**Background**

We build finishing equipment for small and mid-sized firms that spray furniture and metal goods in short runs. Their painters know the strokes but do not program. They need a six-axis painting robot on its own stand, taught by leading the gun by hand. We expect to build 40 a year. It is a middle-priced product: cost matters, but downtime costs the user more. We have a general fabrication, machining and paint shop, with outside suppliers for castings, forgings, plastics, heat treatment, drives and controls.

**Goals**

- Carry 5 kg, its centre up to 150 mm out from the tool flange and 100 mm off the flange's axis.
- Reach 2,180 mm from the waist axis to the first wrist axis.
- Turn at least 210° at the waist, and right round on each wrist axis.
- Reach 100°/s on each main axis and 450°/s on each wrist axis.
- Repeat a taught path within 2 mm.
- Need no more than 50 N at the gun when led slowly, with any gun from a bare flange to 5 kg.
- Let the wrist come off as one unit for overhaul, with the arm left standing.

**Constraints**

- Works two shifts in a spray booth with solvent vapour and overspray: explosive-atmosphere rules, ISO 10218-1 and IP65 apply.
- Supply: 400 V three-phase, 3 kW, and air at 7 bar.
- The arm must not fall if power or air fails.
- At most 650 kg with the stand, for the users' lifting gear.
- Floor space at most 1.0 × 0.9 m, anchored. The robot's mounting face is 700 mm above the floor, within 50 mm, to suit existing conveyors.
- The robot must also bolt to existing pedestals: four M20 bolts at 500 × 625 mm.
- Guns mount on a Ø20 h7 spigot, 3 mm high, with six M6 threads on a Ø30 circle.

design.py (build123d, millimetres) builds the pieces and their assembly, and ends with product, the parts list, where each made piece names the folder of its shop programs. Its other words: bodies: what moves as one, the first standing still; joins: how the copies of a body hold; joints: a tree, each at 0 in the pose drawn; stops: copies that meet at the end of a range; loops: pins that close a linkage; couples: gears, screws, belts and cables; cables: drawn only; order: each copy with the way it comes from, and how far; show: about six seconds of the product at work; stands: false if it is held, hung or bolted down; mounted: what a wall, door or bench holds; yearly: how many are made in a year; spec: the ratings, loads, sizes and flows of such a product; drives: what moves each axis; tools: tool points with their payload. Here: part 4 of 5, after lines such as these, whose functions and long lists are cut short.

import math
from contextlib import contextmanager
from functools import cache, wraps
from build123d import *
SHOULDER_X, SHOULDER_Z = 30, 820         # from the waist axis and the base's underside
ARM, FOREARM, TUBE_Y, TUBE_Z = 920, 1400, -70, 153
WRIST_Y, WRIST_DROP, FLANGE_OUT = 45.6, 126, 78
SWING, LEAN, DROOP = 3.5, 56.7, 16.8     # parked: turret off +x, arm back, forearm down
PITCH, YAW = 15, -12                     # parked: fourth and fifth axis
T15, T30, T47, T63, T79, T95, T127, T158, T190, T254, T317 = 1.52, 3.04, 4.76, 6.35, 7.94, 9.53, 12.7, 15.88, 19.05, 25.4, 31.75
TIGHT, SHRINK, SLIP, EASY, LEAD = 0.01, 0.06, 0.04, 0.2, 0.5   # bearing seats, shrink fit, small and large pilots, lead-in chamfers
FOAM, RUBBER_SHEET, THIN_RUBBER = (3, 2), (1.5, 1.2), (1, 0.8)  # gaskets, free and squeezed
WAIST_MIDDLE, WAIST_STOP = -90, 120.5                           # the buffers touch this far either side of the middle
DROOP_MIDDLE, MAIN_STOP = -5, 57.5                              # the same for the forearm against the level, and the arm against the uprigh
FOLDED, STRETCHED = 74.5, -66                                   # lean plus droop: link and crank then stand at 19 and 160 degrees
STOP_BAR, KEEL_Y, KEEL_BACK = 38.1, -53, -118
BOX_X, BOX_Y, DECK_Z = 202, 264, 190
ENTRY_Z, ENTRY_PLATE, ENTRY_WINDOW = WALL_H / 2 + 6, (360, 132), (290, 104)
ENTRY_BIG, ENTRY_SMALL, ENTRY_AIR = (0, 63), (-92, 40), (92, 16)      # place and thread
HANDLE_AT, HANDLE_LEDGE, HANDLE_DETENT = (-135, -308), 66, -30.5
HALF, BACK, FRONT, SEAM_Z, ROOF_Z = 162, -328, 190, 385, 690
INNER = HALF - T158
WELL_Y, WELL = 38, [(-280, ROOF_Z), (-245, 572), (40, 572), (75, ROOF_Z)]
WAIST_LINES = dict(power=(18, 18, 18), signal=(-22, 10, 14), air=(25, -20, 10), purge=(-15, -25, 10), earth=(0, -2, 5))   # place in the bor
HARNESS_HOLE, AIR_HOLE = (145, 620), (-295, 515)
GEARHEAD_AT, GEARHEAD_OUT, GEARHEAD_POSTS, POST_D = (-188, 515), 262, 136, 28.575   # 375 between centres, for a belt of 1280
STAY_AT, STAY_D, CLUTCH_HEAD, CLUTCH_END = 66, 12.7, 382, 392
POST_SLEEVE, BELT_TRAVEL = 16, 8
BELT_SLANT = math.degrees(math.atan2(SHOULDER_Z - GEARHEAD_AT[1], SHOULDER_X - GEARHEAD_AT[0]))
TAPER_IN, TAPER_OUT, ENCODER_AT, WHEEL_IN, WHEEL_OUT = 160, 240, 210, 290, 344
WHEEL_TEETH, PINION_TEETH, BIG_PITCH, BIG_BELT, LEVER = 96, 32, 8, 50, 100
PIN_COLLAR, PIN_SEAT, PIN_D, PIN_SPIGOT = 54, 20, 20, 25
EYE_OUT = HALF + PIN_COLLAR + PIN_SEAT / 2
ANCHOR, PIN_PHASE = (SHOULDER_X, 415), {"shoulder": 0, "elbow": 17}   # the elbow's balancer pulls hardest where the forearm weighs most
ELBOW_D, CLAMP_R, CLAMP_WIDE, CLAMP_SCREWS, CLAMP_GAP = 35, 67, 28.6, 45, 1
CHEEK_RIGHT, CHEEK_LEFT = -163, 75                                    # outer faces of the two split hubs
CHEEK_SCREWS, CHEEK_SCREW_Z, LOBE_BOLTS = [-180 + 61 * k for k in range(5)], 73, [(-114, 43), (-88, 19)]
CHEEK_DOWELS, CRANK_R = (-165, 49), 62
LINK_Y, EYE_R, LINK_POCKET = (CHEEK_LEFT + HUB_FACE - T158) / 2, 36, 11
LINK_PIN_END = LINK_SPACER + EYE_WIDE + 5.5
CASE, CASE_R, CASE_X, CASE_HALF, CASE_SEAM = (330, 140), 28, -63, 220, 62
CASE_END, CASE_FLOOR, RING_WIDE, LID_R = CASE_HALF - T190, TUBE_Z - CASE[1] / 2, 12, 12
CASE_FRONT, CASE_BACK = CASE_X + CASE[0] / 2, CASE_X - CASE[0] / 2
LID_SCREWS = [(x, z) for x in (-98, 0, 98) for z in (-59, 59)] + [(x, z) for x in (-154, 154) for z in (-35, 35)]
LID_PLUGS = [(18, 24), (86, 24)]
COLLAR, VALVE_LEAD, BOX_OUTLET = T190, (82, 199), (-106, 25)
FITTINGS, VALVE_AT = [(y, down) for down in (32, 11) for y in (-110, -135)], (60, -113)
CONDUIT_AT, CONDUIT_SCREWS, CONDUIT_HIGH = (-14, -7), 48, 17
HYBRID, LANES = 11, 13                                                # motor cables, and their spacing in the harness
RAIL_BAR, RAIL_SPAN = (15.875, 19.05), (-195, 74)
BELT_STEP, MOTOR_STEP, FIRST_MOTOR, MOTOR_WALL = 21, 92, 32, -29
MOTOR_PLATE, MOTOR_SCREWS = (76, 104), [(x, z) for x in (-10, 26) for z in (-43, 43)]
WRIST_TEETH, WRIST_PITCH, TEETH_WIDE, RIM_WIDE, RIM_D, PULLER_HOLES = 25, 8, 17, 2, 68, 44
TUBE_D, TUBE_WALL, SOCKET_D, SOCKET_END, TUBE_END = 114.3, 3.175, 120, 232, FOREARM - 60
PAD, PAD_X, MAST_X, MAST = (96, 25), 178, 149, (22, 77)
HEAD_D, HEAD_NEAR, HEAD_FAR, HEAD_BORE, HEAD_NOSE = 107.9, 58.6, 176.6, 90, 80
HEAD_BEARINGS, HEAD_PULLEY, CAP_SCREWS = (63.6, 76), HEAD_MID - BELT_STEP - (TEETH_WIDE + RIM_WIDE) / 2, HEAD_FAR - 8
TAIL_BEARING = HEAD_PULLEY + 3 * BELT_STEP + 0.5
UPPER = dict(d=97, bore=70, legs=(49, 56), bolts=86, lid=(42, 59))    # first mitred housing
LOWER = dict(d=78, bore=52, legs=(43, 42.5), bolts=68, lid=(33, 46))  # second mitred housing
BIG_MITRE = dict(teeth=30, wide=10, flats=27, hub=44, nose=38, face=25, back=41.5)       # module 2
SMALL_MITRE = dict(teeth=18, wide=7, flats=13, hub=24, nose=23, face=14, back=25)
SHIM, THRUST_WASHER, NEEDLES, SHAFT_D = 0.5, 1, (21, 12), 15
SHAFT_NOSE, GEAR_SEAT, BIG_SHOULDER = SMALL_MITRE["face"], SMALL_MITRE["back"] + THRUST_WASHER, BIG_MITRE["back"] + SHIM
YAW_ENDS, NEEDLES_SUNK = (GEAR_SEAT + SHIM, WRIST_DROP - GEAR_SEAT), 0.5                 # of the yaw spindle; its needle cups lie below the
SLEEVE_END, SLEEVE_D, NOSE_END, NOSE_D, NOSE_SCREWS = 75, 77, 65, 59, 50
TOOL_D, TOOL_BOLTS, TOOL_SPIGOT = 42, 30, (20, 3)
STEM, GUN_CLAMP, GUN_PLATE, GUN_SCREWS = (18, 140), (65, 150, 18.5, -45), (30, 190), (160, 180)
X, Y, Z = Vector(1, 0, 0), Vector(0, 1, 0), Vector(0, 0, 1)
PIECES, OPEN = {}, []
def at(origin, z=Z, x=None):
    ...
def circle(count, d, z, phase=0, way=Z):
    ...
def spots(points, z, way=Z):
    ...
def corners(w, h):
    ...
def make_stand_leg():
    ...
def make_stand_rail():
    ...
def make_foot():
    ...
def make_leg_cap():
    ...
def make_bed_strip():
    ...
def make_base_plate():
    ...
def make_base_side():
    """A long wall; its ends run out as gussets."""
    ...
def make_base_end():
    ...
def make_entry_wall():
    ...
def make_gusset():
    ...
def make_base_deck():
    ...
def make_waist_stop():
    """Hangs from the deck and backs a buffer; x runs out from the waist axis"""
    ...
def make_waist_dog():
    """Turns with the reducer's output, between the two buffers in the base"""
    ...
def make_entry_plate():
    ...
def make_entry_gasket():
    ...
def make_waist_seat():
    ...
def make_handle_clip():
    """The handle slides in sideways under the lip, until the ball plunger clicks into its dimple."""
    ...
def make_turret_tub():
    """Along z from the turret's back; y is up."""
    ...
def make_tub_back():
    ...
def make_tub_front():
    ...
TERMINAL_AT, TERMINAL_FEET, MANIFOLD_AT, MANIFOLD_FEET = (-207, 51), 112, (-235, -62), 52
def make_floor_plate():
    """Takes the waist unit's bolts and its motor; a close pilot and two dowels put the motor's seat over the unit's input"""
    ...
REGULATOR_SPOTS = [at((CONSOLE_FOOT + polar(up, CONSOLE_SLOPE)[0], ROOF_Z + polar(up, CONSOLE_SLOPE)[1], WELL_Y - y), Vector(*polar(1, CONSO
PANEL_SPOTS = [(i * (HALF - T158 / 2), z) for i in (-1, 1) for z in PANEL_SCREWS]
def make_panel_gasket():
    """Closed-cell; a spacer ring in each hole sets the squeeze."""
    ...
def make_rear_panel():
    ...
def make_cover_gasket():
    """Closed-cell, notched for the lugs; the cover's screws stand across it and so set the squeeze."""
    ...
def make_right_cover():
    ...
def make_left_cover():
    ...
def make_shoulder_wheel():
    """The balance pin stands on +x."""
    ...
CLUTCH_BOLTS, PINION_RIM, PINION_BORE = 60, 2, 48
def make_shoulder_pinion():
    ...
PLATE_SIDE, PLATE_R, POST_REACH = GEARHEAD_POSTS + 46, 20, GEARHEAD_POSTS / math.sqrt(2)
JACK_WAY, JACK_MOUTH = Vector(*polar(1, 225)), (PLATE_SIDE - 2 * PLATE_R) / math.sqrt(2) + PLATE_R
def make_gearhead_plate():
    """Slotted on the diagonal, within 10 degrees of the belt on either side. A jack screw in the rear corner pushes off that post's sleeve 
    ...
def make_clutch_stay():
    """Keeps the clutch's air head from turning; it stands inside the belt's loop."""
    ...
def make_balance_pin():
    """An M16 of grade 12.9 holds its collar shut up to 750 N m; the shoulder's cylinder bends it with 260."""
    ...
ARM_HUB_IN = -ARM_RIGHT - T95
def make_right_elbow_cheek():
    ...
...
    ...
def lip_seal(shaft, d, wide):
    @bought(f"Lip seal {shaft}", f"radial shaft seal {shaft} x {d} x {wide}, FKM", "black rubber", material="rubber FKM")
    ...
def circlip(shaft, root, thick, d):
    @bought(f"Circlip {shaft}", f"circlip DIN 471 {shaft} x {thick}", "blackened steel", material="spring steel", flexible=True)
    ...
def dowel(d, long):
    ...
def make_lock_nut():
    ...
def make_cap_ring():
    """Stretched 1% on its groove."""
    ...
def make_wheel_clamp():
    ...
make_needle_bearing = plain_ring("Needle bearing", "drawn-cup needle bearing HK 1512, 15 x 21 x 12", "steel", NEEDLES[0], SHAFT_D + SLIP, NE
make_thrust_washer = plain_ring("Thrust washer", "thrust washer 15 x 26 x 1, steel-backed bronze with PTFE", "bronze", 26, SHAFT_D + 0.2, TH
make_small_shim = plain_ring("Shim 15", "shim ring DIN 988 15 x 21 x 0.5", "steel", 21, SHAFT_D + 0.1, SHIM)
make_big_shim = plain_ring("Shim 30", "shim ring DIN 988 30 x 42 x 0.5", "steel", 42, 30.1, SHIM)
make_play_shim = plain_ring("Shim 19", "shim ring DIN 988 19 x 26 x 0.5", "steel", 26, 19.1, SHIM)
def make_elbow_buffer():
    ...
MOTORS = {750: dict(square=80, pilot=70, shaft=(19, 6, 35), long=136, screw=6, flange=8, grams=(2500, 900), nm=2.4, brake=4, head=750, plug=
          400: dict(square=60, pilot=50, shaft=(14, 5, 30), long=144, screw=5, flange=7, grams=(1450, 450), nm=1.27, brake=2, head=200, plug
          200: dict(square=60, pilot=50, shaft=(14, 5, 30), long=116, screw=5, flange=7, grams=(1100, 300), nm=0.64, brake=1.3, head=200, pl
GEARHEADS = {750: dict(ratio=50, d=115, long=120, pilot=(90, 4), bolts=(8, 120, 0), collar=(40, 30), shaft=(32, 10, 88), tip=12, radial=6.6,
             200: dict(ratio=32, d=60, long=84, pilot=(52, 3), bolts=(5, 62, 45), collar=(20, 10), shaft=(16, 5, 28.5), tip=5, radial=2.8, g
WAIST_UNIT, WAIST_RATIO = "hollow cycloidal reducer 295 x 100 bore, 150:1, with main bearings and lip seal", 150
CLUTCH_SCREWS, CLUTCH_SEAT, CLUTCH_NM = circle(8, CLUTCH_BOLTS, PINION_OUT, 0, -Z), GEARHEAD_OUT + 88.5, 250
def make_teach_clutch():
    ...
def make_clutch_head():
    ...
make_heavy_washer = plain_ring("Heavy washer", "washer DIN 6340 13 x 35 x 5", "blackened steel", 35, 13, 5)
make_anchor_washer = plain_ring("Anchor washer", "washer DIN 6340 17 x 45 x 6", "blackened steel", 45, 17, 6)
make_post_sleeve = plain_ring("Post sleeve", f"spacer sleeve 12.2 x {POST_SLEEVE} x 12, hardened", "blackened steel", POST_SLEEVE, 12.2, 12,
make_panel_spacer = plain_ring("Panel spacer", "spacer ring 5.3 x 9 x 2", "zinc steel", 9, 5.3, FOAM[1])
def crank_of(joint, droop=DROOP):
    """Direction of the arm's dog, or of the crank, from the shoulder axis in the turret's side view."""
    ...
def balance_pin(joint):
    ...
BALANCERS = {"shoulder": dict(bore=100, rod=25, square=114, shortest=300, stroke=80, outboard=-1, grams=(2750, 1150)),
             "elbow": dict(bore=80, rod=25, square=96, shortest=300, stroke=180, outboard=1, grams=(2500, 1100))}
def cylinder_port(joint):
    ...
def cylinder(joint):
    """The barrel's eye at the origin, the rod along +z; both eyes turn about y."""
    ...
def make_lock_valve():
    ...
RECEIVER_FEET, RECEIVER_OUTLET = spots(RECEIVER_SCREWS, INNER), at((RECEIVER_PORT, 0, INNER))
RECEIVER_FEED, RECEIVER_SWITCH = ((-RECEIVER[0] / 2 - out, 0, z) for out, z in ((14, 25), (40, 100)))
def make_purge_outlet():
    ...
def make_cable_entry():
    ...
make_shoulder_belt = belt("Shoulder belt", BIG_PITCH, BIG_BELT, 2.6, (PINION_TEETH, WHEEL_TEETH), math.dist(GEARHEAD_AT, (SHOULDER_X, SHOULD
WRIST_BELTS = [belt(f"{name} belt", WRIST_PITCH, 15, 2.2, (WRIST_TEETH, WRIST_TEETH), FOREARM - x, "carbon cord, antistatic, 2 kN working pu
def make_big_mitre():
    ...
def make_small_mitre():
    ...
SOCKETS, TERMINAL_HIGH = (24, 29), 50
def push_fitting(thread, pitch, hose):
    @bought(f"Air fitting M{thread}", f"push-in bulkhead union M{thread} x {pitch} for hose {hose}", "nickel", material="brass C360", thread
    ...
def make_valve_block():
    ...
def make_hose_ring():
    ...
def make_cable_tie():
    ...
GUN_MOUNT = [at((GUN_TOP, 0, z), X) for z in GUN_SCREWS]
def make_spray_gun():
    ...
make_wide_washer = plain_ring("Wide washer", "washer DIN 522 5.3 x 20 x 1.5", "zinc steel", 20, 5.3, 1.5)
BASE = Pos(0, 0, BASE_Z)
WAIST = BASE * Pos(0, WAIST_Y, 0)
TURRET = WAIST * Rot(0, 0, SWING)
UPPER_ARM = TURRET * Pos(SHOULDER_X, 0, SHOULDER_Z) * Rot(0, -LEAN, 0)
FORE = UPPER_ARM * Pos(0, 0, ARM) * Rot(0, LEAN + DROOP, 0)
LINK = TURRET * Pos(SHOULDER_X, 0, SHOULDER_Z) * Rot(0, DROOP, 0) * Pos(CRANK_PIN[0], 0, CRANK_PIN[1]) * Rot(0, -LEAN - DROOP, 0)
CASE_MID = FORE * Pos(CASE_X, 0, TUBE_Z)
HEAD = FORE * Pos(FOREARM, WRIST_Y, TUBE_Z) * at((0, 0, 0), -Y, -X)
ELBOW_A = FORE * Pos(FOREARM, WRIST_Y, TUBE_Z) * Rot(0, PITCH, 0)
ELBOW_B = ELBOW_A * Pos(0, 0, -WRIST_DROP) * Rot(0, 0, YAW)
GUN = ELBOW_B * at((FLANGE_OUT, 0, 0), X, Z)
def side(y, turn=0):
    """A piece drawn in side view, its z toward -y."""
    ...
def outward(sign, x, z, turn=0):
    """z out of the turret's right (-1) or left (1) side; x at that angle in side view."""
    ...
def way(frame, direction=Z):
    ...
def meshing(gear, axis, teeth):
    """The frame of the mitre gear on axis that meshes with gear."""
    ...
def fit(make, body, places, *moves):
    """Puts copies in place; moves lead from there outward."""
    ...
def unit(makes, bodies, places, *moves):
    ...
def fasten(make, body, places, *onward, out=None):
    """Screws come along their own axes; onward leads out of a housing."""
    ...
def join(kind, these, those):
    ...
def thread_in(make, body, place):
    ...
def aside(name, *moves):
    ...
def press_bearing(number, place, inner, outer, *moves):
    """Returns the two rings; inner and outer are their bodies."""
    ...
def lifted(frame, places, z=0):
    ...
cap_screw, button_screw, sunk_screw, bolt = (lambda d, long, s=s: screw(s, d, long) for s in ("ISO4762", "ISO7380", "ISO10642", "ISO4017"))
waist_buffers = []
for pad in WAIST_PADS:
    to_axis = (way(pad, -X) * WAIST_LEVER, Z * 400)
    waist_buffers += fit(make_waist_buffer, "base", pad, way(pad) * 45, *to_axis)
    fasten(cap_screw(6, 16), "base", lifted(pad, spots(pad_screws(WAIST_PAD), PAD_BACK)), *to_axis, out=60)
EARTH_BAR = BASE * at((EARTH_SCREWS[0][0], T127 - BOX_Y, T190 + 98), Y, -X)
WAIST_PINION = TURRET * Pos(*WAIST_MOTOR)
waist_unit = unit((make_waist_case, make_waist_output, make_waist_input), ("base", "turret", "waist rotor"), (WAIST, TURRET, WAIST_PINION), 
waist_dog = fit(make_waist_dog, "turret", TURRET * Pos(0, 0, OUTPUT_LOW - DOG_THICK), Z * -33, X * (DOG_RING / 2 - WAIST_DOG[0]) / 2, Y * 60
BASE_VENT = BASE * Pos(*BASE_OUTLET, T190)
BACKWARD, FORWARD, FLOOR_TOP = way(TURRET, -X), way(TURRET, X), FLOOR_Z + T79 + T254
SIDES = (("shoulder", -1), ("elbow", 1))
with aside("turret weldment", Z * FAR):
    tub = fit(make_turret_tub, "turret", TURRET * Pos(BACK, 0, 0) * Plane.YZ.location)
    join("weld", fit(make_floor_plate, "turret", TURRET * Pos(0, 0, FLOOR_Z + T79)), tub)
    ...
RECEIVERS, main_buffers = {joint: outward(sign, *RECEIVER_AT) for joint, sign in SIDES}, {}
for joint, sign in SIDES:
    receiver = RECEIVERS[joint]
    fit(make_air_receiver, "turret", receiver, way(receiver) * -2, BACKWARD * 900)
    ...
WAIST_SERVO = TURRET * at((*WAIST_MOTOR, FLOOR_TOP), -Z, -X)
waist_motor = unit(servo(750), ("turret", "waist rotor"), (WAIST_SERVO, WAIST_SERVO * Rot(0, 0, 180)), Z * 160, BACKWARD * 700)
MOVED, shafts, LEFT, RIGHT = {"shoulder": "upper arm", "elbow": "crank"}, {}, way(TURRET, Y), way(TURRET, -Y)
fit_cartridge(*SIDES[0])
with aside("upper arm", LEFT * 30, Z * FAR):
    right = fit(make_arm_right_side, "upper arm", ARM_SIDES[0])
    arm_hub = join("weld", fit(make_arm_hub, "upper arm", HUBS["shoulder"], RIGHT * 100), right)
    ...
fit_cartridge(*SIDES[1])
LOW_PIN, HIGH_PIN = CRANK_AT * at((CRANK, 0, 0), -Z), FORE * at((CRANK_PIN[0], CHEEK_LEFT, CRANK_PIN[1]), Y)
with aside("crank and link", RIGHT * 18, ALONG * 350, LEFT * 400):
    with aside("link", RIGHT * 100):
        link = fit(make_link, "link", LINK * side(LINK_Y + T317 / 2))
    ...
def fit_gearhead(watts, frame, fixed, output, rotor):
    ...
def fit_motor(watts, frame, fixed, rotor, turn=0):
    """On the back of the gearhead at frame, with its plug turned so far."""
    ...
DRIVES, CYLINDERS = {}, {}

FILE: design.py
for joint, sign in SIDES:
    hub, moved = outward(sign, SHOULDER_X, SHOULDER_Z, crank_of(joint) + PIN_PHASE[joint]), MOVED[joint]
    out, drive = way(hub), outward(sign, *GEARHEAD_AT) * Pos(0, 0, GEARHEAD_OUT)
    mount = drive * Rot(0, 0, -90 * (sign > 0))
    with aside(f"{joint} gearmotor", out * 500):
        fit(make_gearhead_plate, "turret", mount, out * 100)
        head = fit_gearhead(750, drive, "turret", f"{joint} pinion", f"{joint} rotor")
        motor = fit_motor(750, drive, "turret", f"{joint} rotor", 90 * sign)
        fasten(sunk_screw(8, 25), "turret", lifted(drive, circle(4, GEARHEADS[750]["bolts"][1], T127)))
        fasten(bolt(8, 25), "turret", [mount * at(JACK_WAY * (POST_REACH + POST_SLEEVE / 2 + 25) + Z * (T127 / 2), JACK_WAY)])
        pinion_at, stay_side = outward(sign, *GEARHEAD_AT), outward(sign, *GEARHEAD_AT, 45)
        fit(make_clutch_stay, "turret", stay_side * Pos(STAY_AT, 0, GEARHEAD_OUT + T127), out * 150)
        fasten(cap_screw(6, 25), "turret", [stay_side * at((STAY_AT, 0, GEARHEAD_OUT), -Z)], out=300)
        with aside(f"{joint} clutch", out * 200):
            unit((make_teach_clutch, make_clutch_head), (f"{joint} pinion", "turret"), (pinion_at, stay_side), out * 100)
            pinion = fit(make_shoulder_pinion, f"{joint} pinion", pinion_at, out * -100)
            fasten(cap_screw(6, 70), f"{joint} pinion", lifted(pinion_at, circle(8, CLUTCH_BOLTS, WHEEL_IN - PINION_RIM, 0, -Z)))
        fasten(cap_screw(6, 20), "turret", [stay_side * Pos(STAY_AT, 0, CLUTCH_END)])
        fasten(cap_screw(12, 30), f"{joint} pinion", [pinion_at * Pos(0, 0, CLUTCH_SEAT + 4)])
    post_tops = lifted(drive, spots(corners(GEARHEAD_POSTS, GEARHEAD_POSTS), 0))
    fit(make_post_sleeve, "turret", post_tops, out * 200)
    fit(make_heavy_washer, "turret", lifted(Pos(), post_tops, T127), out * 200)
    fasten(bolt(12, 40), "turret", lifted(Pos(), post_tops, T127 + 5), out=200)
    anchor = outward(sign, *ANCHOR) * Pos(0, 0, HALF)
    fit(make_balance_pin, "turret", anchor, out * 200)
    fit(make_anchor_washer, "turret", anchor * at((0, 0, -T158), -Z), out * -50, BACKWARD * 110, Z * 20, BACKWARD * 600)
    fasten(cap_screw(16, 35), "turret", [anchor * at((0, 0, -T158 - 6), -Z)], BACKWARD * 110, Z * 20, BACKWARD * 600, out=50)
    pull = balance_pin(joint) - Vector(*ANCHOR)
    barrel_at = TURRET * at((ANCHOR[0], sign * EYE_OUT, ANCHOR[1]), (pull.X, 0, pull.Y), (pull.Y, 0, -pull.X))
    CYLINDERS[joint] = (barrel_at, pull.length, unit(cylinder(joint), (f"{joint} barrel", f"{joint} rod"), (barrel_at, barrel_at), out * 300))
    fit(washer(12), "turret", anchor * Pos(0, 0, PIN_COLLAR + PIN_SEAT), out * 200)
    fasten(bolt(12, 16), "turret", [anchor * Pos(0, 0, PIN_COLLAR + PIN_SEAT + 2.5)], out=200)
    fasten(make_lock_valve, f"{joint} barrel", [barrel_at * cylinder_port(joint)])
    with aside(f"{joint} wheel", out * 300):
        wheel = fit(make_shoulder_wheel, moved, hub, out * 100)
        fit(make_balance_pin, moved, hub * at((LEVER, 0, WHEEL_IN), -Z), out * -100)
        fasten(cap_screw(16, 70), moved, [hub * Pos(LEVER, 0, WHEEL_OUT)])
    join("press", fit(make_wheel_clamp, moved, hub, out * 200), wheel + shafts[joint])
    rod_eye = hub * at((LEVER, 0, WHEEL_IN - PIN_COLLAR - PIN_SEAT), -Z)
    fit(washer(12), moved, rod_eye, out * -20, way(hub, X) * 200)
    fasten(bolt(12, 16), moved, [rod_eye * Pos(0, 0, 2.5)], way(hub, X) * 200, out=22)
    loop = thread_in(make_shoulder_belt, "turret", outward(sign, *GEARHEAD_AT, BELT_SLANT) * Pos(0, 0, (WHEEL_IN + WHEEL_OUT) / 2))
    DRIVES[joint] = dict(at=drive * Rot(0, 0, 90 * sign), head=head, motor=motor, wheels=pinion + wheel, belt=loop[0], on="turret", watts=750)

# Forearm: TIG welded, then painted
AHEAD, ABOVE, TUBE_LINE = way(FORE, X), way(FORE), FORE * at((0, TUBE_Y, TUBE_Z), X, Y)
CHEEKS = (FORE * side(CHEEK_RIGHT + CLAMP_WIDE), FORE * side(CHEEK_LEFT))
with aside("forearm", ABOVE * 400):
    BOTTOM_AT = CASE_MID * at((0, -CASE_END, 0), Y, X)
    bottom = fit(make_box_bottom, "forearm", BOTTOM_AT)
    WALL_AT = CASE_MID * side(MOTOR_WALL + T95)
    inside = fit(make_motor_wall, "forearm", WALL_AT, ABOVE * 300)
    inside += fit(make_front_doubler, "forearm", FORE * at((CASE_FRONT - T47, TUBE_Y, TUBE_Z), -X, -Y), ABOVE * 300)
    top = join("weld", fit(make_box_top, "forearm", CASE_MID * side(CASE_SEAM), ABOVE * 300), bottom)
    LID_AT, COLLAR_AT = CASE_MID * side(-CASE_END), CASE_MID * at((0, CASE_SEAM + COLLAR_OUT - COLLAR, 0), Y, X)
    inside += fit(make_box_ring, "forearm", LID_AT * Pos(0, 0, -T95), RIGHT * 100) + fit(make_hood_collar, "forearm", COLLAR_AT, LEFT * 100)
    join("weld", inside, top + bottom)
    rails = [FORE * Pos(0, y, CASE_FLOOR - RAIL_BAR[1] / 2) for y in (CHEEK_RIGHT + CLAMP_WIDE + RAIL_BAR[0] / 2, CHEEK_LEFT - T127 - RAIL_BAR[0] / 2)]
    rails = join("weld", fit(make_box_rail, "forearm", rails, ABOVE * -200), bottom)
    KEEL_AT = FORE * side(KEEL_Y + T254)
    join("weld", fit(make_box_keel, "forearm", KEEL_AT, ABOVE * -200), bottom)
    socket = join("weld", fit(make_tube_socket, "forearm", TUBE_LINE, AHEAD * 200), top + bottom)
    tube = join("weld", fit(make_forearm_tube, "forearm", TUBE_LINE * Pos(0, 0, SOCKET_END), AHEAD * 200), socket)
    wrist_head = join("weld", fit(make_wrist_head, "forearm", HEAD, AHEAD * 200), tube)
    PAD_AT = FORE * Pos(PAD_X, TUBE_Y, TUBE_Z + SOCKET_D / 2)
    join("weld", fit(make_mast_pad, "forearm", PAD_AT, ABOVE * 200), socket)
    elbow_buffers = fasten(make_elbow_buffer, "forearm", lifted(KEEL_AT, ELBOW_PADS))
    CONDUIT, BOX_VENT = FORE * at((*CONDUIT_AT, CASE_FLOOR), -Z, X), FORE * Pos(*BOX_OUTLET, CASE_FLOOR + T47)
    fit(make_cable_entry, "forearm", CONDUIT, ABOVE * -200)
    fasten(cap_screw(5, 30), "forearm", lifted(CONDUIT, circle(2, CONDUIT_SCREWS, CONDUIT_HIGH)))
    fasten(make_lock_nut, "forearm", lifted(CONDUIT, circle(2, CONDUIT_SCREWS, -T47, 0, -Z)), LEFT * 400, out=24)
    fasten(make_purge_outlet, "forearm", [BOX_VENT], LEFT * 400, out=24)
    fit(make_right_elbow_cheek, "forearm", CHEEKS[0], ABOVE * -200)
    fasten(cap_screw(6, 20), "forearm", lifted(CHEEKS[0], spots([(x, CHEEK_SCREW_Z) for x in CHEEK_SCREWS], T127 - 5)))
    left_cheek = fit(make_left_elbow_cheek, "forearm", CHEEKS[1], ABOVE * -200)
    fasten(cap_screw(6, 20), "forearm", lifted(CHEEKS[1], spots([(x, CHEEK_SCREW_Z) for x in CHEEK_SCREWS], 5, -Z)))
    join("press", fit(dowel(8, 28), "forearm", lifted(CHEEKS[1], spots([(x, CHEEK_SCREW_Z) for x in CHEEK_DOWELS], 0)), LEFT * 100), left_cheek + rails[1:])
    LOBE = lifted(CHEEKS[1], spots(LOBE_BOLTS, T127))
    fit(washer(8), "forearm", LOBE, RIGHT * 30, ABOVE * -300)
    fasten(bolt(8, 12), "forearm", lifted(Pos(), LOBE, 1.6), ABOVE * -300, out=30)
for cheek in CHEEKS:
    join("clamp", fit(make_clamp_cap, "forearm", cheek, ABOVE * -300), elbow_shaft)
    fasten(cap_screw(10, 45), "forearm", [cheek * at((i * CLAMP_SCREWS, -CLAMP_GRIP, CLAMP_WIDE / 2), -Y) for i in (-1, 1)])
fit(make_link_pin, "forearm", HIGH_PIN, LEFT * 200)
fasten(bolt(12, 65), "forearm", [HIGH_PIN * Pos(0, 0, LINK_PIN_END)])

# Wrist, built on the bench from the flange inward. It comes off whole: cap, roll flange, two pulleys by their puller holes, then the pitch pulley's screws.
ROLL_AT, B_UP, A_DOWN, A_IN = ELBOW_B * at((0, 0, 0), X, Z), way(ELBOW_B), way(ELBOW_A, -Z), way(ELBOW_A, -Y)
YAW_AT, PITCH_AT = at(ELBOW_A.position, A_DOWN, way(ELBOW_B, X)), ELBOW_A * at((0, 0, 0), -Y, -Z)
DROP_LOW = meshing(ROLL_AT, B_UP, SMALL_MITRE["teeth"])
DROP_AT = at(ELBOW_A.position, A_DOWN, way(DROP_LOW, X))
INNER_AT, MIDDLE_AT = meshing(DROP_AT, A_IN, SMALL_MITRE["teeth"]), meshing(YAW_AT, A_IN, BIG_MITRE["teeth"])
UPPER_AT = ELBOW_A * at((0, 0, 0), -Z, -Y)


def shaft_rings(number, frame, places, inner, outer, shaft, housing, sign):
    rings = press_bearing(number, frame * Pos(0, 0, places), inner, outer, way(frame) * 150 * sign)
    join("press", rings[0], shaft)
    join("press", rings[1], housing)


def fit_needles(frame, start, end, body, shaft, sunk=0):
    for z, sign in ((start + sunk, -1), (end - sunk - NEEDLES[1], 1)):
        join("press", fit(make_needle_bearing, body, frame * Pos(0, 0, z), way(frame) * 100 * sign), shaft)


def fit_mitre(gear, ring, frame, body, shaft):
    """The gear goes on after its shim or thrust washer."""
    size = BIG_MITRE if gear is make_big_mitre else SMALL_MITRE
    fit(ring, body, frame * Pos(0, 0, size["back"]), way(frame) * -100)
    return join("press", fit(gear, body, frame, way(frame) * -100), shaft)


def flange_screws(size, frame, z, body, direction=Z):
    fasten(button_screw(4, 10), body, lifted(frame, circle(8, size["bolts"], z, 22.5, direction)), out=12 if direction != Z else 60)


# Each axis's shaft is pressed into the bearing beside its seal, whose inner ring a tube backs through the other, still empty seat.
# The second bearing follows, pressed on both its rings at once, with shaft and housing both on the anvil.
pitch_rings = press_bearing(6810, HEAD * Pos(0, 0, HEAD_BEARINGS[0]), "wrist", "forearm", way(HEAD) * -200)
join("press", pitch_rings[1] + fit(lip_seal(55, 65, 5), "forearm", HEAD * Pos(0, 0, HEAD_NEAR - 0.5), way(HEAD) * -100), wrist_head)
with aside("wrist", A_IN * -300):
    fit(make_upper_housing, "wrist", UPPER_AT)
    with aside("yaw unit", A_DOWN * 200):
        with aside("yaw spindle", Z * 100):
            yaw_spindle = fit(make_yaw_spindle, "hand", YAW_AT)
            fit_needles(YAW_AT, *YAW_ENDS, "hand", yaw_spindle, NEEDLES_SUNK)
            drop_shaft = fit(make_drop_shaft, "drop shaft", DROP_AT, A_DOWN * 200)
            low_gear = fit_mitre(make_small_mitre, make_thrust_washer, DROP_LOW, "drop shaft", drop_shaft)
        fit(make_lower_housing, "hand", ELBOW_B, A_DOWN * 200)
        flange_screws(LOWER, YAW_AT, WRIST_DROP - LOWER["legs"][1] - FLANGE_T, "hand", -Z)
        with aside("roll unit", way(ROLL_AT) * 200):
            nose = fit(make_roll_nose, "hand", ROLL_AT)
            roll_rings = press_bearing(6804, ROLL_AT * Pos(0, 0, ROLL_BEARINGS[1]), "flange", "hand", way(ROLL_AT) * 100)
            join("press", roll_rings[1] + fit(lip_seal(22, 32, 4), "hand", ROLL_AT * Pos(0, 0, NOSE_END - 4), way(ROLL_AT) * 100), nose)
            fit(make_seal_cover, "hand", ROLL_AT * Pos(0, 0, NOSE_END), way(ROLL_AT) * 100)
            fasten(button_screw(3, 8), "hand", lifted(ROLL_AT, circle(8, NOSE_SCREWS, NOSE_END + T30)))
            flange = join("press", fit(make_tool_flange, "flange", ROLL_AT, way(ROLL_AT) * 150), roll_rings[0])
            shaft_rings(6004, ROLL_AT, ROLL_BEARINGS[0], "flange", "hand", flange, nose, -1)
            join("snap", fit(circlip(20, 19, 1.2, 23.6), "flange", ROLL_AT * Pos(0, 0, ROLL_BEARINGS[0] - 1.2), way(ROLL_AT) * -60), flange)
            roll_gear = fit_mitre(make_small_mitre, make_small_shim, ROLL_AT, "flange", flange)
        flange_screws(LOWER, ROLL_AT, LOWER["legs"][0] + FLANGE_T, "hand")
        SLEEVE_AT = at(ELBOW_A.position, A_DOWN, A_IN)
        with aside("yaw sleeve", A_DOWN * -150):
            yaw_sleeve = fit(make_yaw_sleeve, "wrist", SLEEVE_AT)
            shaft_rings(6808, SLEEVE_AT, YAW_BEARINGS[1], "hand", "wrist", yaw_spindle, yaw_sleeve, 1)
            join("press", fit(lip_seal(45, 52, 4), "wrist", SLEEVE_AT * Pos(0, 0, SLEEVE_END - 4), A_DOWN * 100), yaw_sleeve)
        shaft_rings(6808, SLEEVE_AT, YAW_BEARINGS[0], "hand", "wrist", yaw_spindle, yaw_sleeve, -1)
        join("snap", fit(circlip(40, 37.5, 1.75, 44), "hand", YAW_AT * Pos(0, 0, YAW_BEARINGS[0] - 1.75), A_DOWN * -60), yaw_spindle)
        yaw_gear = fit_mitre(make_big_mitre, make_big_shim, YAW_AT, "hand", yaw_spindle)
        fit(make_play_shim, "hand", YAW_AT * Pos(0, 0, GEAR_SEAT), A_DOWN * -100)
        high_gear = fit_mitre(make_small_mitre, make_thrust_washer, DROP_AT, "drop shaft", drop_shaft)
    for place in lifted(SLEEVE_AT, circle(8, UPPER["bolts"], UPPER["legs"][1] + FLANGE_T, 22.5)):
        offset = place.position - SLEEVE_AT.position
        fasten(button_screw(4, 10), "wrist", [place], (offset - A_DOWN * offset.dot(A_DOWN)) * 3, out=12)
    with aside("pitch unit", A_IN * 250):
        spindle = join("press", fit(make_pitch_spindle, "wrist", PITCH_AT), pitch_rings[0])
        middle_rings = press_bearing(6906, PITCH_AT * Pos(0, 0, MIDDLE_BEARING), "middle shaft", "wrist", A_IN * -100)
        join("press", middle_rings[1], spindle)
        middle = join("press", fit(make_middle_shaft, "middle shaft", MIDDLE_AT, A_IN * -200), middle_rings[0])
        middle_gear = fit_mitre(make_big_mitre, make_big_shim, MIDDLE_AT, "middle shaft", middle)
        fit_needles(MIDDLE_AT, GEAR_SEAT, MIDDLE_END, "middle shaft", middle)
        inner_shaft = fit(make_inner_shaft, "inner shaft", INNER_AT, A_IN * -250)
        inner_gear = fit_mitre(make_small_mitre, make_thrust_washer, INNER_AT, "inner shaft", inner_shaft)
    flange_screws(UPPER, PITCH_AT, UPPER["legs"][0] + FLANGE_T, "wrist")
    for make, gasket, size, frame, body in ((make_upper_lid, make_upper_gasket, UPPER, UPPER_AT * LID_PLANE, "wrist"), (make_lower_lid, make_lower_gasket, LOWER, ELBOW_B * LID_PLANE, "hand")):
        fit(gasket, body, frame, way(frame) * 100)
        fit(make, body, frame * Pos(0, 0, THIN_RUBBER[1]), way(frame) * 100)
        fasten(button_screw(3, 8), body, lifted(frame, spots(lid_spots(size), THIN_RUBBER[1] + T30)))
shaft_rings(6810, HEAD, HEAD_BEARINGS[1], "wrist", "forearm", spindle, wrist_head, 1)
head_pulleys = fit(make_pitch_pulley, "wrist", PITCH_AT, A_IN * 200)
fasten(cap_screw(4, 20), "wrist", lifted(PITCH_AT, circle(8, SPINDLE_BOLTS, SPINDLE_END + PITCH_GRIP)), out=150)
head_pulleys += join("press", fit(make_yaw_pulley, "middle shaft", MIDDLE_AT, A_IN * 200), middle)

head_pulleys += join("press", fit(make_roll_pulley, "inner shaft", INNER_AT, A_IN * 200), inner_shaft)

# Wrist drives, each one belt step further out than the one before; the gearheads go in from the lid's side, the motors from the hood's
for k, (joint, x, watts) in enumerate(zip(("pitch", "yaw", "roll"), MOTOR_X, (400, 200, 200))):
    drive = FORE * Pos(x, 0, TUBE_Z) * side(MOTOR_WALL - k * BELT_STEP)
    for layer in range(k):
        fit(make_motor_spacer, "forearm", lifted(drive, spots(MOTOR_SCREWS, (layer - k) * BELT_STEP)), RIGHT * 300)
    with aside(f"{joint} gearhead", RIGHT * 500):
        fit(make_motor_plate, "forearm", drive, RIGHT * 100)
        head = fit_gearhead(watts, drive * Rot(0, 0, 90), "forearm", f"{joint} pinion", f"{joint} rotor")
        fasten(sunk_screw(5, 16), "forearm", lifted(drive, circle(4, GEARHEADS[200]["bolts"][1], T79, 45)))
        fasten(bolt(4, 35), "forearm", lifted(drive, MOTOR_JACKS, 35 + 2.5 - MOTOR_PLATE[0] / 2 - MOTOR_SCREWS[0][0]))
        shoulder = drive * Pos(0, 0, GEARHEADS[200]["collar"][1])
        fit(make_drive_flange, f"{joint} pinion", shoulder * Rot(0, 0, 90), RIGHT * 100)
        pulley = fit(make_drive_pulley, f"{joint} pinion", drive * Pos(0, 0, T15) * Rot(0, 0, 90), RIGHT * 100)
        tip = shoulder * Pos(0, 0, T15 + TEETH_WIDE + RIM_WIDE)
        fit(make_wide_washer, f"{joint} pinion", tip, RIGHT * 100)
        fasten(button_screw(5, 12), f"{joint} pinion", [tip * Pos(0, 0, 1.5)])
    fit(washer(5), "forearm", lifted(drive, spots(MOTOR_SCREWS, T79)), RIGHT * 250)
    fasten(cap_screw(5, (20, 40, 60)[k]), "forearm", lifted(drive, spots(MOTOR_SCREWS, T79 + 1)), out=250)
    motor = fit_motor(watts, drive * Rot(0, 0, 90), "forearm", f"{joint} rotor")
    loop = thread_in(WRIST_BELTS[k], "forearm", shoulder * Pos(0, 0, T15 + TEETH_WIDE / 2))
    DRIVES[joint] = dict(at=drive, head=head, motor=motor, wheels=pulley + [head_pulleys[k]], belt=loop[0], on="forearm", watts=watts)
ROLL_FLANGE_AT = INNER_AT * Pos(0, 0, pulley_rim(2) + RIM_WIDE + TEETH_WIDE)
fit(make_roll_flange, "inner shaft", ROLL_FLANGE_AT, A_IN * 200)
fasten(button_screw(5, 12), "inner shaft", lifted(ROLL_FLANGE_AT, circle(2, PULLER_HOLES, T15, 90)))
with aside("head cap", A_IN * 200):
    head_cap = fit(make_head_cap, "forearm", HEAD)
    fit(make_cap_ring, "forearm", HEAD * Pos(0, 0, sum(CAP_GROOVE) / 2), A_IN * -60)
    shaft_rings(6001, HEAD, TAIL_BEARING, "inner shaft", "forearm", inner_shaft, head_cap, -1)
    fasten(screw("ISO4026", 10, 10), "forearm", [HEAD * Pos(0, 0, HEAD_FAR + 3.5)])
fasten(sunk_screw(4, 16), "forearm", lifted(HEAD, CAP_SPOTS))

# Lids, fittings, covers and gun
PORTS = [FORE * at((CASE_BACK, y, TUBE_Z - down), -X) for y, down in FITTINGS]
fasten(push_fitting(10, 1, 6), "forearm", PORTS)
VALVE_FOOT = TUBE_Z + CASE[1] / 2 + RUBBER_SHEET[1]
VALVES = FORE * Pos(*VALVE_AT, VALVE_FOOT)
fit(make_valve_gasket, "forearm", VALVES * Pos(0, 0, -RUBBER_SHEET[1]), ABOVE * 200)
fit(make_valve_block, "forearm", VALVES, ABOVE * 200)
fasten(cap_screw(5, 30), "forearm", lifted(VALVES, spots(VALVE_SCREWS, 14)))
fasten(make_lock_nut, "forearm", lifted(VALVES, spots(VALVE_SCREWS, -T47 - RUBBER_SHEET[1], -Z)), RIGHT * 300, out=18)
fit(make_lid_gasket, "forearm", LID_AT, RIGHT * 200)
fit(make_box_lid, "forearm", LID_AT * Pos(0, 0, RUBBER_SHEET[1]), RIGHT * 200)
fasten(cap_screw(4, 20), "forearm", lifted(LID_AT, spots(LID_SCREWS, RUBBER_SHEET[1] + LID_SEAT + 4)))
fasten(button_screw(4, 6), "forearm", lifted(LID_AT, spots(LID_PLUGS, RUBBER_SHEET[1] + T190)))
fit(make_hood_gasket, "forearm", CASE_MID * at((0, CASE_SEAM, 0), Y, X), LEFT * 300)
HOOD_AT = CASE_MID * at((0, CASE_SEAM + FOAM[1], 0), Y, X)
with aside("hood", LEFT * 300):
    halves = fit(make_hood_half, "forearm", HOOD_AT, ABOVE * -100)
    halves += join("weld", fit(make_hood_half, "forearm", HOOD_AT * Rot(0, 0, 180), ABOVE * 100), halves)
    join("weld", fit(make_hood_end, "forearm", HOOD_AT * Pos(0, 0, HOOD_WIDE), LEFT * 100), halves)
fasten(button_screw(4, 12), "forearm", lifted(COLLAR_AT, COLLAR_SPOTS, T47 + HOOD_PLAY))
MAST_AT = PAD_AT * Pos(MAST_X - PAD_X, 0, T127)
fasten(make_hose_mast, "forearm", [MAST_AT])
fasten(make_hose_ring, "forearm", [MAST_AT * Pos(0, 0, MAST[1])])
PANEL = TURRET * at((BACK, 0, 0), -X, -Y)
fit(make_panel_gasket, "turret", PANEL, BACKWARD * 300)
fit(make_panel_spacer, "turret", lifted(PANEL, spots(PANEL_SPOTS, 0)), BACKWARD * 300)
fit(make_rear_panel, "turret", PANEL * Pos(0, 0, FOAM[1]), BACKWARD * 300)
fasten(button_screw(5, 12), "turret", lifted(PANEL, spots(PANEL_SPOTS, FOAM[1] + T30)))
for make, sign, face in ((make_right_cover, -1, -HALF), (make_left_cover, 1, HALF + FOAM[0])):
    fit(make_cover_gasket, "turret", TURRET * side(face), way(COVERS[sign]) * 500)
    fit(make, "turret", COVERS[sign], way(COVERS[sign]) * 500)
    fasten(button_screw(5, 12), "turret", RIMS[sign])
fit(make_gun_stem, "flange", GUN, way(GUN) * 200)
fasten(cap_screw(6, 16), "flange", lifted(GUN, circle(6, TOOL_BOLTS, 10, 30)), out=200)
with aside("gun", way(GUN) * 250):
    gun_block = fit(make_gun_block, "flange", GUN)
    join("press", fit(make_handle_spigot, "flange", GUN * BLOCK_HOLES[1], way(GUN, -Y) * 100), gun_block)
    CARRIER = GUN * at((GUN_CLAMP[3], 0, 0), -X, Z)
    fit(make_gun_plate, "flange", CARRIER, way(CARRIER) * 100)
    fasten(button_screw(5, 12), "flange", lifted(CARRIER, spots([(z, 0) for z in CLAMP_FEET], T47)))
    gun = fit(make_spray_gun, "flange", GUN, way(CARRIER) * 100)
    fasten(button_screw(5, 12), "flange", lifted(GUN, GUN_MOUNT, T47))
fasten(screw("ISO4026", 8, 8), "flange", [GUN * at(((STEM[0] - SLIP) / 2 + 8, 0, z), X) for z in CLAMP_SET])


def placed(name):
    make = PIECES[name]
    return [place * make() for place in make.places]


# ================================================================ motion
def hinge(name, on, moves, frame, direction=Z, **more):
    return {"name": name, "type": "hinge", "on": on, "moves": moves, "at": tuple(frame.position), "axis": tuple(way(frame, direction)), **more}


def pin(between, frame, direction=Y):
    return {"between": between, "at": tuple(frame.position), "axis": tuple(way(frame, direction))}


# The waist's middle is the arm pointing away from the cable entries. Buffers stand just past the controller's limits on the three main axes.
# Each of the two runs through its range with the other upright or level; the elbow's own buffers keep link and crank off their dead centres.
JOINTS = [
    hinge("waist", "base", "turret", TURRET, range=[WAIST_MIDDLE - 120 - SWING, WAIST_MIDDLE + 120 - SWING]),
    hinge("shoulder", "turret", "upper arm", UPPER_ARM * Pos(0, -TAPER_IN - 10, 0), Y, range=[0, LEAN + 55], after={"elbow": -DROOP}),
    hinge("elbow", "turret", "crank", UPPER_ARM * Pos(0, TAPER_IN + 10, 0), Y, range=[-60 - DROOP, 50 - DROOP], after={"shoulder": LEAN}),
    hinge("elbow pin", "upper arm", "forearm", FORE, Y),
    hinge("link pin", "crank", "link", LINK * Pos(0, LINK_Y, 0), Y),
    hinge("pitch", "forearm", "wrist", PITCH_AT * Pos(0, 0, HEAD_BEARINGS[1]), range=[PITCH - 360, PITCH + 360], after={"yaw": YAW}),
    hinge("yaw", "wrist", "hand", YAW_AT * Pos(0, 0, YAW_BEARINGS[1]), range=[YAW - 360, YAW + 360], after={"pitch": PITCH}),
    hinge("roll", "hand", "flange", ROLL_AT * Pos(0, 0, ROLL_BEARINGS[1]), range=[-360, 360]),
    hinge("middle shaft", "wrist", "middle shaft", MIDDLE_AT * Pos(0, 0, MIDDLE_BEARING)),
    hinge("inner shaft", "middle shaft", "inner shaft", INNER_AT * Pos(0, 0, GEAR_SEAT)),
    hinge("drop shaft", "hand", "drop shaft", DROP_LOW * Pos(0, 0, GEAR_SEAT)),
    hinge("waist rotor", "turret", "waist rotor", WAIST_PINION * Pos(0, 0, FLOOR_TOP)),
]
STOPS = [{"joint": joint, "at": angle, "between": [dog, buffer]} for joint, angles, dogs, buffers in (
    ("waist", [WAIST_MIDDLE + i * WAIST_STOP - SWING for i in (1, -1)], waist_dog * 2, waist_buffers),
    ("shoulder", [LEAN - i * MAIN_STOP for i in (1, -1)], arm_dog * 2, main_buffers["shoulder"]),
    ("elbow", [DROOP_MIDDLE - i * MAIN_STOP - DROOP for i in (1, -1)], crank * 2, main_buffers["elbow"]),
    ("elbow pin", [angle - LEAN - DROOP for angle in (FOLDED, STRETCHED)], stop_bars[::-1], elbow_buffers)) for angle, dog, buffer in zip(angles, dogs, buffers)]
LOOPS = [pin(["link", "forearm"], LINK * Pos(0, LINK_Y, ARM))]
COUPLES = [
    {"follows": "waist rotor", "drive": "waist", "ratio": WAIST_RATIO, "between": waist_unit[:0:-1], "unit": True},
    {"follows": "middle shaft", "drive": "yaw", "ratio": -1, "between": middle_gear + yaw_gear},
    {"follows": "drop shaft", "drive": "roll", "ratio": -1, "between": low_gear + roll_gear},
    {"follows": "inner shaft", "drive": "drop shaft", "ratio": 1, "between": inner_gear + high_gear},
]
# The three wrist belts all run on the forearm, so the fifth and sixth motors also turn with the axes before them.
for joint, d in DRIVES.items():
    axis = Z if joint != "shoulder" else -Z
    JOINTS += [hinge(f"{joint} {part}", d["on"], f"{joint} {part}", d["at"], axis) for part in ("pinion", "rotor")]
    COUPLES += [{"follows": f"{joint} pinion", "drive": {"yaw": "middle shaft", "roll": "inner shaft"}.get(joint, joint), "between": d["wheels"], "belt": d["belt"]},
                {"follows": f"{joint} rotor", "drive": f"{joint} pinion", "ratio": GEARHEADS[MOTORS[d["watts"]]["head"]]["ratio"], "between": d["head"][:0:-1], "unit": True}]
for joint, (frame, reach, names) in CYLINDERS.items():
    shut = BALANCERS[joint]["shortest"] - reach
    JOINTS += [hinge(f"{joint} anchor", "turret", f"{joint} barrel", frame, Y),
               {**hinge(f"{joint} stroke", f"{joint} barrel", f"{joint} rod", frame), "type": "slide", "range": [shut, shut + BALANCERS[joint]["stroke"]]}]
    LOOPS.append(pin([f"{joint} rod", MOVED[joint]], frame * Pos(0, 0, reach)))


def rating(joint, motor, watts, ratio, speed, limit, **more):
    """A motor gives three times its rated torque for a moment; the drive holds it to the limit of the weakest piece."""
    torque = MOTORS[watts]["nm"] * ratio * 0.92
    return {"joint": joint, "by": motor, "rated": round(torque), "peak": round(min(3 * torque, limit)), "speed": speed, "brake": True, **more}


BELT_RATIO = WHEEL_TEETH / PINION_TEETH
# With 5 kg on the flange the shoulder carries up to 400 N m and the elbow 205. The balancers, at about 5.5 and 4.5 bar of the 7, take all
# but 20 each, so the motors' torque is left for speeding up; without air the clutches are shut and the brakes hold 600.
# With a bare flange the two regulators are set to 4.8 and 2.4 bar.
# At the peak of 750 N m a main belt pulls 6.1 kN, and at 60 N m the pitch belt 1.9 kN; at 30 N m the small hexagons bear 100 MPa.
# The waist has no clutch: in teaching its motor follows the side force on the handle.
RATINGS = ([rating("waist", waist_motor, 750, WAIST_RATIO, 120, 2000)]
           + [rating(j, DRIVES[j]["motor"], 750, GEARHEADS[750]["ratio"] * BELT_RATIO, 120, CLUTCH_NM * BELT_RATIO) for j in ("shoulder", "elbow")]
           + [rating(j, DRIVES[j]["motor"], DRIVES[j]["watts"], GEARHEADS[200]["ratio"], 540, limit, **more)
              for j, limit, more in (("pitch", 60, {}), ("yaw", 40, {"with": "pitch"}), ("roll", 30, {"with": "yaw"}))])


# ================================================================ cables and hoses
def on(body, frame, *points):
    return [(body, (frame * Pos(*p)).position) for p in points]


def laid(d, finish, *runs):
    """Straight from corner to corner, with bends of a little over three diameters."""
    stops, through = [stop for run in runs for stop in run], []
    for k, (body, p) in enumerate(stops):
        u, v = (p - stops[k - 1][1] if k else stops[1][1] - p).normalized(), (stops[k + 1][1] - p if k + 1 < len(stops) else p - stops[k - 1][1]).normalized()
        reach = 3.1 * d * math.tan(math.radians(u.get_angle(v)) / 2)
        through += [[body, tuple(p - u * reach), tuple(u)], [body, tuple(p + v * reach), tuple(v)]] if reach > 0.3 else [[body, tuple(p), tuple(u)]]
    return {"d": d, "finish": finish, "through": through}


def hung(d, finish, *runs):
    """A free curve; the first two and the last two points give the way out of its fittings."""
    stops = [stop for run in runs for stop in run]
    ways = [(b - a).normalized() for (_, a), (_, b) in zip(stops, stops[1:])]
    ways = ways[:1] * 2 + [(u + v).normalized() for u, v in zip(ways[1:-2], ways[2:-1])] + ways[-1:] * 2
    return {"d": d, "finish": finish, "through": [[body, tuple(p), tuple(u)] for (body, p), u in zip(stops, ways)]}


def strand(stops, offset):
    """One cable of a harness: so far off the harness's middle line at its start, and carried round each corner without twist."""
    ways, out = [(b - a).normalized() for (_, a), (_, b) in zip(stops, stops[1:])], []
    for (body, p), u, v in zip(stops, ways[:1] + ways, ways + ways[-1:]):
        corner = offset - u * (offset.dot(u + v) / u.dot(u + v))
        out.append((body, p + corner))
        offset = corner - v * corner.dot(v)
    return out


def turret(*points):
    return on("turret", TURRET, *points)


def forearm(*points):
    return on("forearm", FORE, *points)


def terminal(i, j, high):
    """Up from one of the terminal block's four by four sockets."""
    return turret(*[(TERMINAL_AT[0] + SOCKETS[0] * (i - 1.5), TERMINAL_AT[1] + SOCKETS[1] * (j - 1.5), z) for z in (FLOOR_TOP + TERMINAL_HIGH - 12, high)])


def manifold(k, x, high):
    return turret(*[(MANIFOLD_AT[0] + x, MANIFOLD_AT[1] + 26 * k - 26, z) for z in (FLOOR_TOP + 58, high)])


def plug(frame, watts, out, geared=True):
    """Straight into a large motor's plug, or along a small motor into its angled one."""
    m = MOTORS[watts]
    z = 12 - m["long"] - geared * GEARHEADS[m["head"]]["long"]
    if watts == 750:
        return on("turret", frame, (m["plug"] + out, 0, z), (m["plug"], 0, z))
    return on("forearm", frame, (m["plug"] - 9, 0, z + 11 + out), (m["plug"] - 9, 0, z + 11))


def regulator(k, y):
    return [(body, p + LEFT * y) for body, p in on("turret", TURRET * side(WELL_Y) * REGULATOR_SPOTS[k], (0, 0, -12), (0, 0, -34))]


def entry(x, *out):
    return on("base", BASE, *[(x, BOX_Y + RUBBER_SHEET[1] + T47 + y, T190 + ENTRY_Z) for y in out])


def base(*points):
    return on("base", WAIST, *points)


def up_waist(line, low, high):
    """Through the waist's bore and its clamp."""
    x, y, _ = WAIST_LINES[line]
    return base((x, y, low)) + turret((x, y, high))


def floor(*points):
    return on("base", Pos(), *points)


ORANGE, GREY, BLUE, PALE, EARTH, RUBBER = "#e8761c plastic", "grey plastic", "#2f7ad6 plastic", "#e2e0c8 plastic", "green-yellow plastic", "black rubber"
HX, HZ = HARNESS_HOLE

# The cabinet, with the six servo drives, the 24 V supply, the purge unit and the safety relay, stands outside the booth and is left out.
#   400 V 3~, 3 kW, 6 A: a 10 A breaker, two contactors, then the drives; motor cores 0.75 mm2 (5.7 A peak at 750 W, 3.2 A in the wrist).
#   24 V DC, 5 A, fused: six brakes at 0.4 A from the drives' brake outputs, three gun valves at 0.1 A from the controller's outputs,
#   two clutch valves at 0.1 A through the safety relay, sensors.
#   Air, 7 bar: manifold with check valves, then a regulator each for the clutches, whose air returns to the manifold's two valves,
#   and for the two balancers, each through its receiver and a 12 hose to the lock valve on its cylinder.
#   Purge: a hose in the large conduit opens in the turret, and the pale hose in the drive box. Each space, the first with the covers and
#   the base, blows off through its outlet valve, whose switch lets the contactors close only after flushing and while the pressure holds.
#   Earth: the terminal block's bar lies on the turret; one lead goes to the base, one to the upper arm, the motor cables earth the forearm.
#   The terminal block's 144 ways take 6 x 14 for the motors (phases, earth, brake, resolver, PTC), 12 for two SSI encoders, 10 for valves,
#   8 for pressure switches and 2 earths. Power trunk: phases, brakes and earth. Signal trunk: resolvers and PTCs to their drives, encoders
#   to the controller, switches to the safety relay, valves. One hybrid cable runs from the block to each motor.
#   The drives count their resolvers' turns, on a battery while off. The waist is mastered against a buffer, the wrist at its zero marks.
#   The handle's cable takes its buttons and its two stop channels to the safety relay. A stop, or low pressure in either receiver, drops
#   both contactors, all brakes and both clutch valves: the springs shut the clutches, and the brakes then hold the arm in teaching too.
# In the base each line lies in a half loop between its gland and the clamp on the turret's floor, which winds and unwinds as the waist turns.
CABLES = [
    hung(48, RUBBER, entry(0, 24, 28), floor((0, 470, 665), (0, 505, 432), (0, 530, 260), (60, 540, 80), (230, 520, 25), (300, 510, 25))),
    hung(28, RUBBER, entry(ENTRY_SMALL[0], 24, 32), floor((-70, 440, 715), (-46, 495, 432), (-46, 520, 240), (20, 490, 50), (200, 465, 15), (300, 460, 15))),
    hung(10, RUBBER, entry(ENTRY_AIR[0], 18, 40), floor((70, 430, 740), (40, 500, 432), (50, 480, 200), (120, 450, 30), (220, 432, 6), (300, 428, 6))),
    laid(18, ORANGE, entry(8, 24, -50), base((30, 165, 40), (150, 70, 32), (150, -140, 32), (18, -140, 32)), up_waist("power", 32, 320), turret((-40, 94.5, 430)), terminal(3, 3, 430)[::-1]),
    laid(14, GREY, entry(ENTRY_SMALL[0], 24, -45), base((-100, 175, 50), (-155, 90, 30), (-155, -140, 30), (-22, -140, 30)),
         up_waist("signal", 30, 295), turret((-35, 65.5, 375)), terminal(3, 2, 375)[::-1]),
    laid(10, BLUE, entry(ENTRY_AIR[0], -6, -45), base((105, 175, 62), (120, 70, 54), (120, -110, 54), (25, -110, 54)), up_waist("air", 54, 320), turret((-50, -88, 370)), manifold(0, 8, 370)[::-1]),
    laid(10, PALE, entry(-14, 24, -50), base((-35, 165, 60), (-120, 70, 54), (-120, -110, 54), (-15, -110, 54)), up_waist("purge", 54, 330)),
    laid(4, GREY, entry(ENTRY_SMALL[0] + 10, 24, -45), base((-70, 170, 72)), on("base", BASE_VENT, (0, 0, 53), (0, 0, 22))),
    laid(HYBRID, ORANGE, terminal(3, 0, FLOOR_TOP + 124), plug(WAIST_SERVO, 750, 0, False)[1:]),
    laid(5, GREY, terminal(1, 0, 345), manifold(2, 9, 345)[::-1]),
    laid(5, EARTH, on("base", EARTH_BAR, (-10, 0, 11), (45, 0, 11)), base((20, -215, 69), (0, -150, 69)), up_waist("earth", 69, 310), turret((-15, 48, 402), (-140, 50, 415)), terminal(3, 1, 415)[::-1]),
]
for k, (joint, sign) in enumerate(SIDES):
    head, receiver, lane = outward(sign, SHOULDER_X, SHOULDER_Z, 45), RECEIVERS[joint], (-125, 28)[k]
    (feed_x, _, feed_z), (switch_x, _, switch_z) = RECEIVER_FEED, RECEIVER_SWITCH
    CABLES += [
        laid(HYBRID, ORANGE, terminal(2, k, 375), plug(DRIVES[joint]["at"], 750, 45)),
        laid(5, GREY, terminal(k, 3, 350 + 80 * k), turret((-275, 94, 400 + 70 * k), (-275, lane, 400 + 70 * k), (-275, lane, 588), (HX + 20, lane, 588), (HX + 20, sign * 125, HZ + 8),
                                                           (HX + 20, sign * 175, HZ + 8), (HX + 10, sign * 205, 700), (HX + 10, sign * 205, 850)), on("turret", head, (125, 0, ENCODER_AT), (74, 0, ENCODER_AT))),
        laid(6, BLUE, regulator(k, -4), turret(*(((-185, -100, 655), (-100, -72, 655), (-90, -68, 560)), ((-160, -88, 674), (-100, 10, 674), (-80, 12, 560)))[k]), on("turret", receiver, (feed_x - 60, 0, feed_z), RECEIVER_FEED)),
        laid(12, BLUE, on("turret", receiver * RECEIVER_OUTLET, (0, 0, 0), (0, 0, EYE_OUT + BALANCERS[joint]["square"] / 2 + 18 - INNER)),
             on(f"{joint} barrel", CYLINDERS[joint][0] * cylinder_port(joint), (55, 0, 18), (12, 0, 18))),
        laid(4, GREY, terminal(2, 2 + k, 452), on("turret", receiver, (switch_x - 70, 0, switch_z), RECEIVER_SWITCH) if k else
             turret((-120, 20, 452)) + on("turret", receiver, (switch_x - 40, 0, switch_z), RECEIVER_SWITCH)),
        laid(4, BLUE, manifold(1 + k, -11, 352), turret((-306 - 6 * k, (-62, -36)[k], 385), (-306 - 6 * k, sign * 70, 470), (AIR_HOLE[0], sign * 100, AIR_HOLE[1]), (AIR_HOLE[0], sign * 345, AIR_HOLE[1]),
                                                        (-262, sign * (CLUTCH_END - 5), AIR_HOLE[1]), (GEARHEAD_AT[0] - 35, sign * (CLUTCH_END - 5), GEARHEAD_AT[1]))),
    ]
for k, y in enumerate((-88, -62, -50)):
    CABLES.append(laid(6, BLUE, regulator(k, (4, 4, -4)[k]), turret((-200 + 20 * (k > 0), y + 8, 660), (-292, y, 600), (-292, y, 450)), manifold((0, 1, 1)[k], (-8, 0, 9)[k], 400 + 8 * k)[::-1]))
CABLES.append(laid(6, BLUE, regulator(2, 4), turret((-180, -14, 672), (-292, -36, 610), (-292, -36, 440)), manifold(2, -2, 400)[::-1]))

# The wrist's harness: three motor cables, and a fourth lane for the small leads. From the drive box it passes behind the elbow shaft, which is
# its longest way as parked; as the elbow opens it gives back up to 110, into the wave in the upper arm. It leaves by the right shoulder
# shaft and crosses the belt's plane inside the loop, so the belt comes off over it.
CX, CY = CONDUIT_AT
HARNESS = (forearm((CX, CY, 110), (CX, CY, 46), (-42, CY, 22), (-42, CY, -38))
           + on("upper arm", UPPER_ARM, (0, CY - 6, 720), (25, -75, 560), (-25, -15, 380), (0, -44, 200), (0, -44, 0))
           + turret((SHOULDER_X, -383, SHOULDER_Z), (-72, -383, 660), (-72, -197, 660), (HX - 4, -197, HZ), (HX - 4, -55, HZ), (-250, -5, HZ), (-250, 5, 440)))
for k, (u, v, socket) in enumerate(((1, 1, (1, 2)), (-1, 1, (0, 2)), (-1, -1, (0, 1)))):
    d = DRIVES[("pitch", "yaw", "roll")[k]]
    way_down = strand(HARNESS, way(FORE, (u, v, 0)) * (LANES / 2))
    rise = forearm((CX + u * LANES / 2, CY + v * LANES / 2, TUBE_Z + 41))
    CABLES.append(laid(HYBRID, RUBBER, plug(d["at"] * Rot(0, 0, 90), d["watts"], (114, 65, 116)[k])[::-1], rise, way_down[1:], terminal(*socket, 360)[::-1]))
LEAD_X, LEAD_Z, SMALL_LANE = *VALVE_LEAD, (LANES / 2, -LANES / 2)
to_valves = [(LEAD_X, -60, LEAD_Z), (VALVE_AT[0], -88, LEAD_Z - 4), (*VALVE_AT, LEAD_Z - 4), (*VALVE_AT, VALVE_FOOT - 9)]
CABLES += [
    laid(5, GREY, forearm(*[(x, y, z - 2 * (k < 3)) for k, (x, y, z) in enumerate(to_valves)][::-1], (LEAD_X, 5, LEAD_Z - 2), (CX + 7, CY - 7, LEAD_Z - 12)),
         strand(HARNESS, way(FORE, (*SMALL_LANE, 0)))[1:], terminal(1, 1, 360)[::-1]),
    laid(3, GREY, on("forearm", BOX_VENT, (0, 0, 22)), forearm((*BOX_OUTLET, 208), (LEAD_X, BOX_OUTLET[1], 208), (LEAD_X, 0, LEAD_Z + 3), *[(x, y, z + 3 * (k < 3)) for k, (x, y, z) in enumerate(to_valves)])),
    laid(3, EARTH, on("upper arm", ARM_LUG, (-5, 0, 1.5), (-5, 0, ARM_HUB_IN - 78)), on("upper arm", UPPER_ARM, (LANES, -78, 0)),
         strand(HARNESS, AHEAD * LANES)[9:], terminal(0, 0, 360)[::-1]),
]

# Outside: three lines from the valves to the gun, paint and air from overhead, purge air on to the solenoids, the bridge between two spare
# unions, the drive box's purge hose and the handle's cable.
for j in (-1, 0, 1):
    y, v = VALVE_AT[1] + 17 * j, 9 * j
    CABLES.append(hung(8, BLUE, forearm((96, y, VALVE_FOOT + 54), (96, y, 288), (136, -76 + v, 336), (214, -75 + v, 342), (282, -100 + v, 320), (378, -135 + v, 230), (451, -148 + v, 142), (642, -145 + v, -25),
                                        (820, -140 + v, -70), (1030, -90 + v, -210), (1200, -30 + v, -255), (1296, -25 + v, -109)), on("flange", GUN, (-67, 25 - 1.3 * v, -5), (-68, -13 * j, 85), (-68, -13 * j, 104))))
for _, middle, along in CABLES[-2]["through"][4:7:2]:
    thread_in(make_cable_tie, "forearm", at(middle, along, Vector(along).cross(LEFT).cross(Vector(along))))
for v in (-4.5, 4.5):
    CABLES.append(hung(8, BLUE, forearm((106 + v, VALVE_AT[1] - 26, 250), (106 + v, -144, 250), (116 + v, -185, 200), (116 + v, -178, 97), (132 + v, -155, -53), (146 + v, -108, -145), (175 + v, 48, -218)),
                       on("forearm", TURRET, (-610 + v, 180, 1095), (-455 + v, 300, 1250), (-325 + v, 400, 1480), (-290 + v, 450, 1620), (-285 + v, 457, 1650))))

CABLES += [
    hung(6, BLUE, on("forearm", PORTS[3], (0, 0, 0), (0, 0, 18)), forearm((-270, -134, 185), (-215, -125, 240), (-90, -115, 250), (20, VALVE_AT[1], VALVE_FOOT + 43), (VALVE_AT[0] + 5, VALVE_AT[1], VALVE_FOOT + 43))),
    hung(6, BLUE, on("forearm", PORTS[2], (0, 0, 0), (0, 0, 20)), forearm((-285, -90, 144), (-320, -76, 136), (-326, -116, 126)), on("forearm", PORTS[1], (0, 0, 30), (0, 0, 0))),
    hung(6, PALE, on("forearm", PORTS[0], (0, 0, 0), (0, 0, 18)), forearm((-272, -91, 86), (-238, -64, 30), (-167, -21, -36), (-68, 23, -91)),
         on("link", TURRET, (-720, 59, 1150), (-542, 119, 1000), (-411, 125, 880)), turret((-305, 110, 785), (-300, -30, 735), (-335, -100, 685), (-407, -20, 501), (-413, 99, 329)),
         floor((-300, 230, 925), (-130, 380, 850), (-80, 480, 600), (-75, 505, 220), (0, 450, 20), (220, 412, 4), (300, 408, 4))),
    hung(8, GREY, on("base", BASE * Pos(*HANDLE_AT, T190), (33, 10, 80), (50, 10, 80)),
         floor((40, -296, 885), (150, -235, 932), (240, -100, 905), (290, 150, 830), (240, 390, 790), (90, 490, 432), (80, 460, 180), (140, 415, 25), (230, 396, 5), (300, 392, 5))),
]

if __name__ == "__main__":
    assembly = Compound(children=[
        *[place * make_stand_leg() for place in make_stand_leg.places],  # Stand leg
        *[place * make_stand_rail() for place in make_stand_rail.places],  # Stand rail
        *[place * make_foot() for place in make_foot.places],  # Foot
        *[place * make_leg_cap() for place in make_leg_cap.places],  # Leg cap
        *[place * make_bed_strip() for place in make_bed_strip.places],  # Bed strip
        *[place * make_base_plate() for place in make_base_plate.places],  # Base plate
        *[place * make_base_side() for place in make_base_side.places],  # Base side
        *[place * make_base_end() for place in make_base_end.places],  # Base end
        *[place * make_entry_wall() for place in make_entry_wall.places],  # Entry wall
        *[place * make_gusset() for place in make_gusset.places],  # Gusset
        *[place * make_base_deck() for place in make_base_deck.places],  # Base deck
        *[place * make_waist_stop() for place in make_waist_stop.places],  # Waist stop
        *[place * make_waist_dog() for place in make_waist_dog.places],  # Waist dog
        *[place * make_entry_plate() for place in make_entry_plate.places],  # Entry plate
        *[place * make_entry_gasket() for place in make_entry_gasket.places],  # Entry gasket
        *[place * make_waist_seat() for place in make_waist_seat.places],  # Waist seat
        *[place * make_handle_clip() for place in make_handle_clip.places],  # Handle clip
        *[place * make_turret_tub() for place in make_turret_tub.places],  # Turret tub
        *[place * make_tub_back() for place in make_tub_back.places],  # Tub back
        *[place * make_tub_front() for place in make_tub_front.places],  # Tub front
        *[place * make_floor_plate() for place in make_floor_plate.places],  # Floor plate
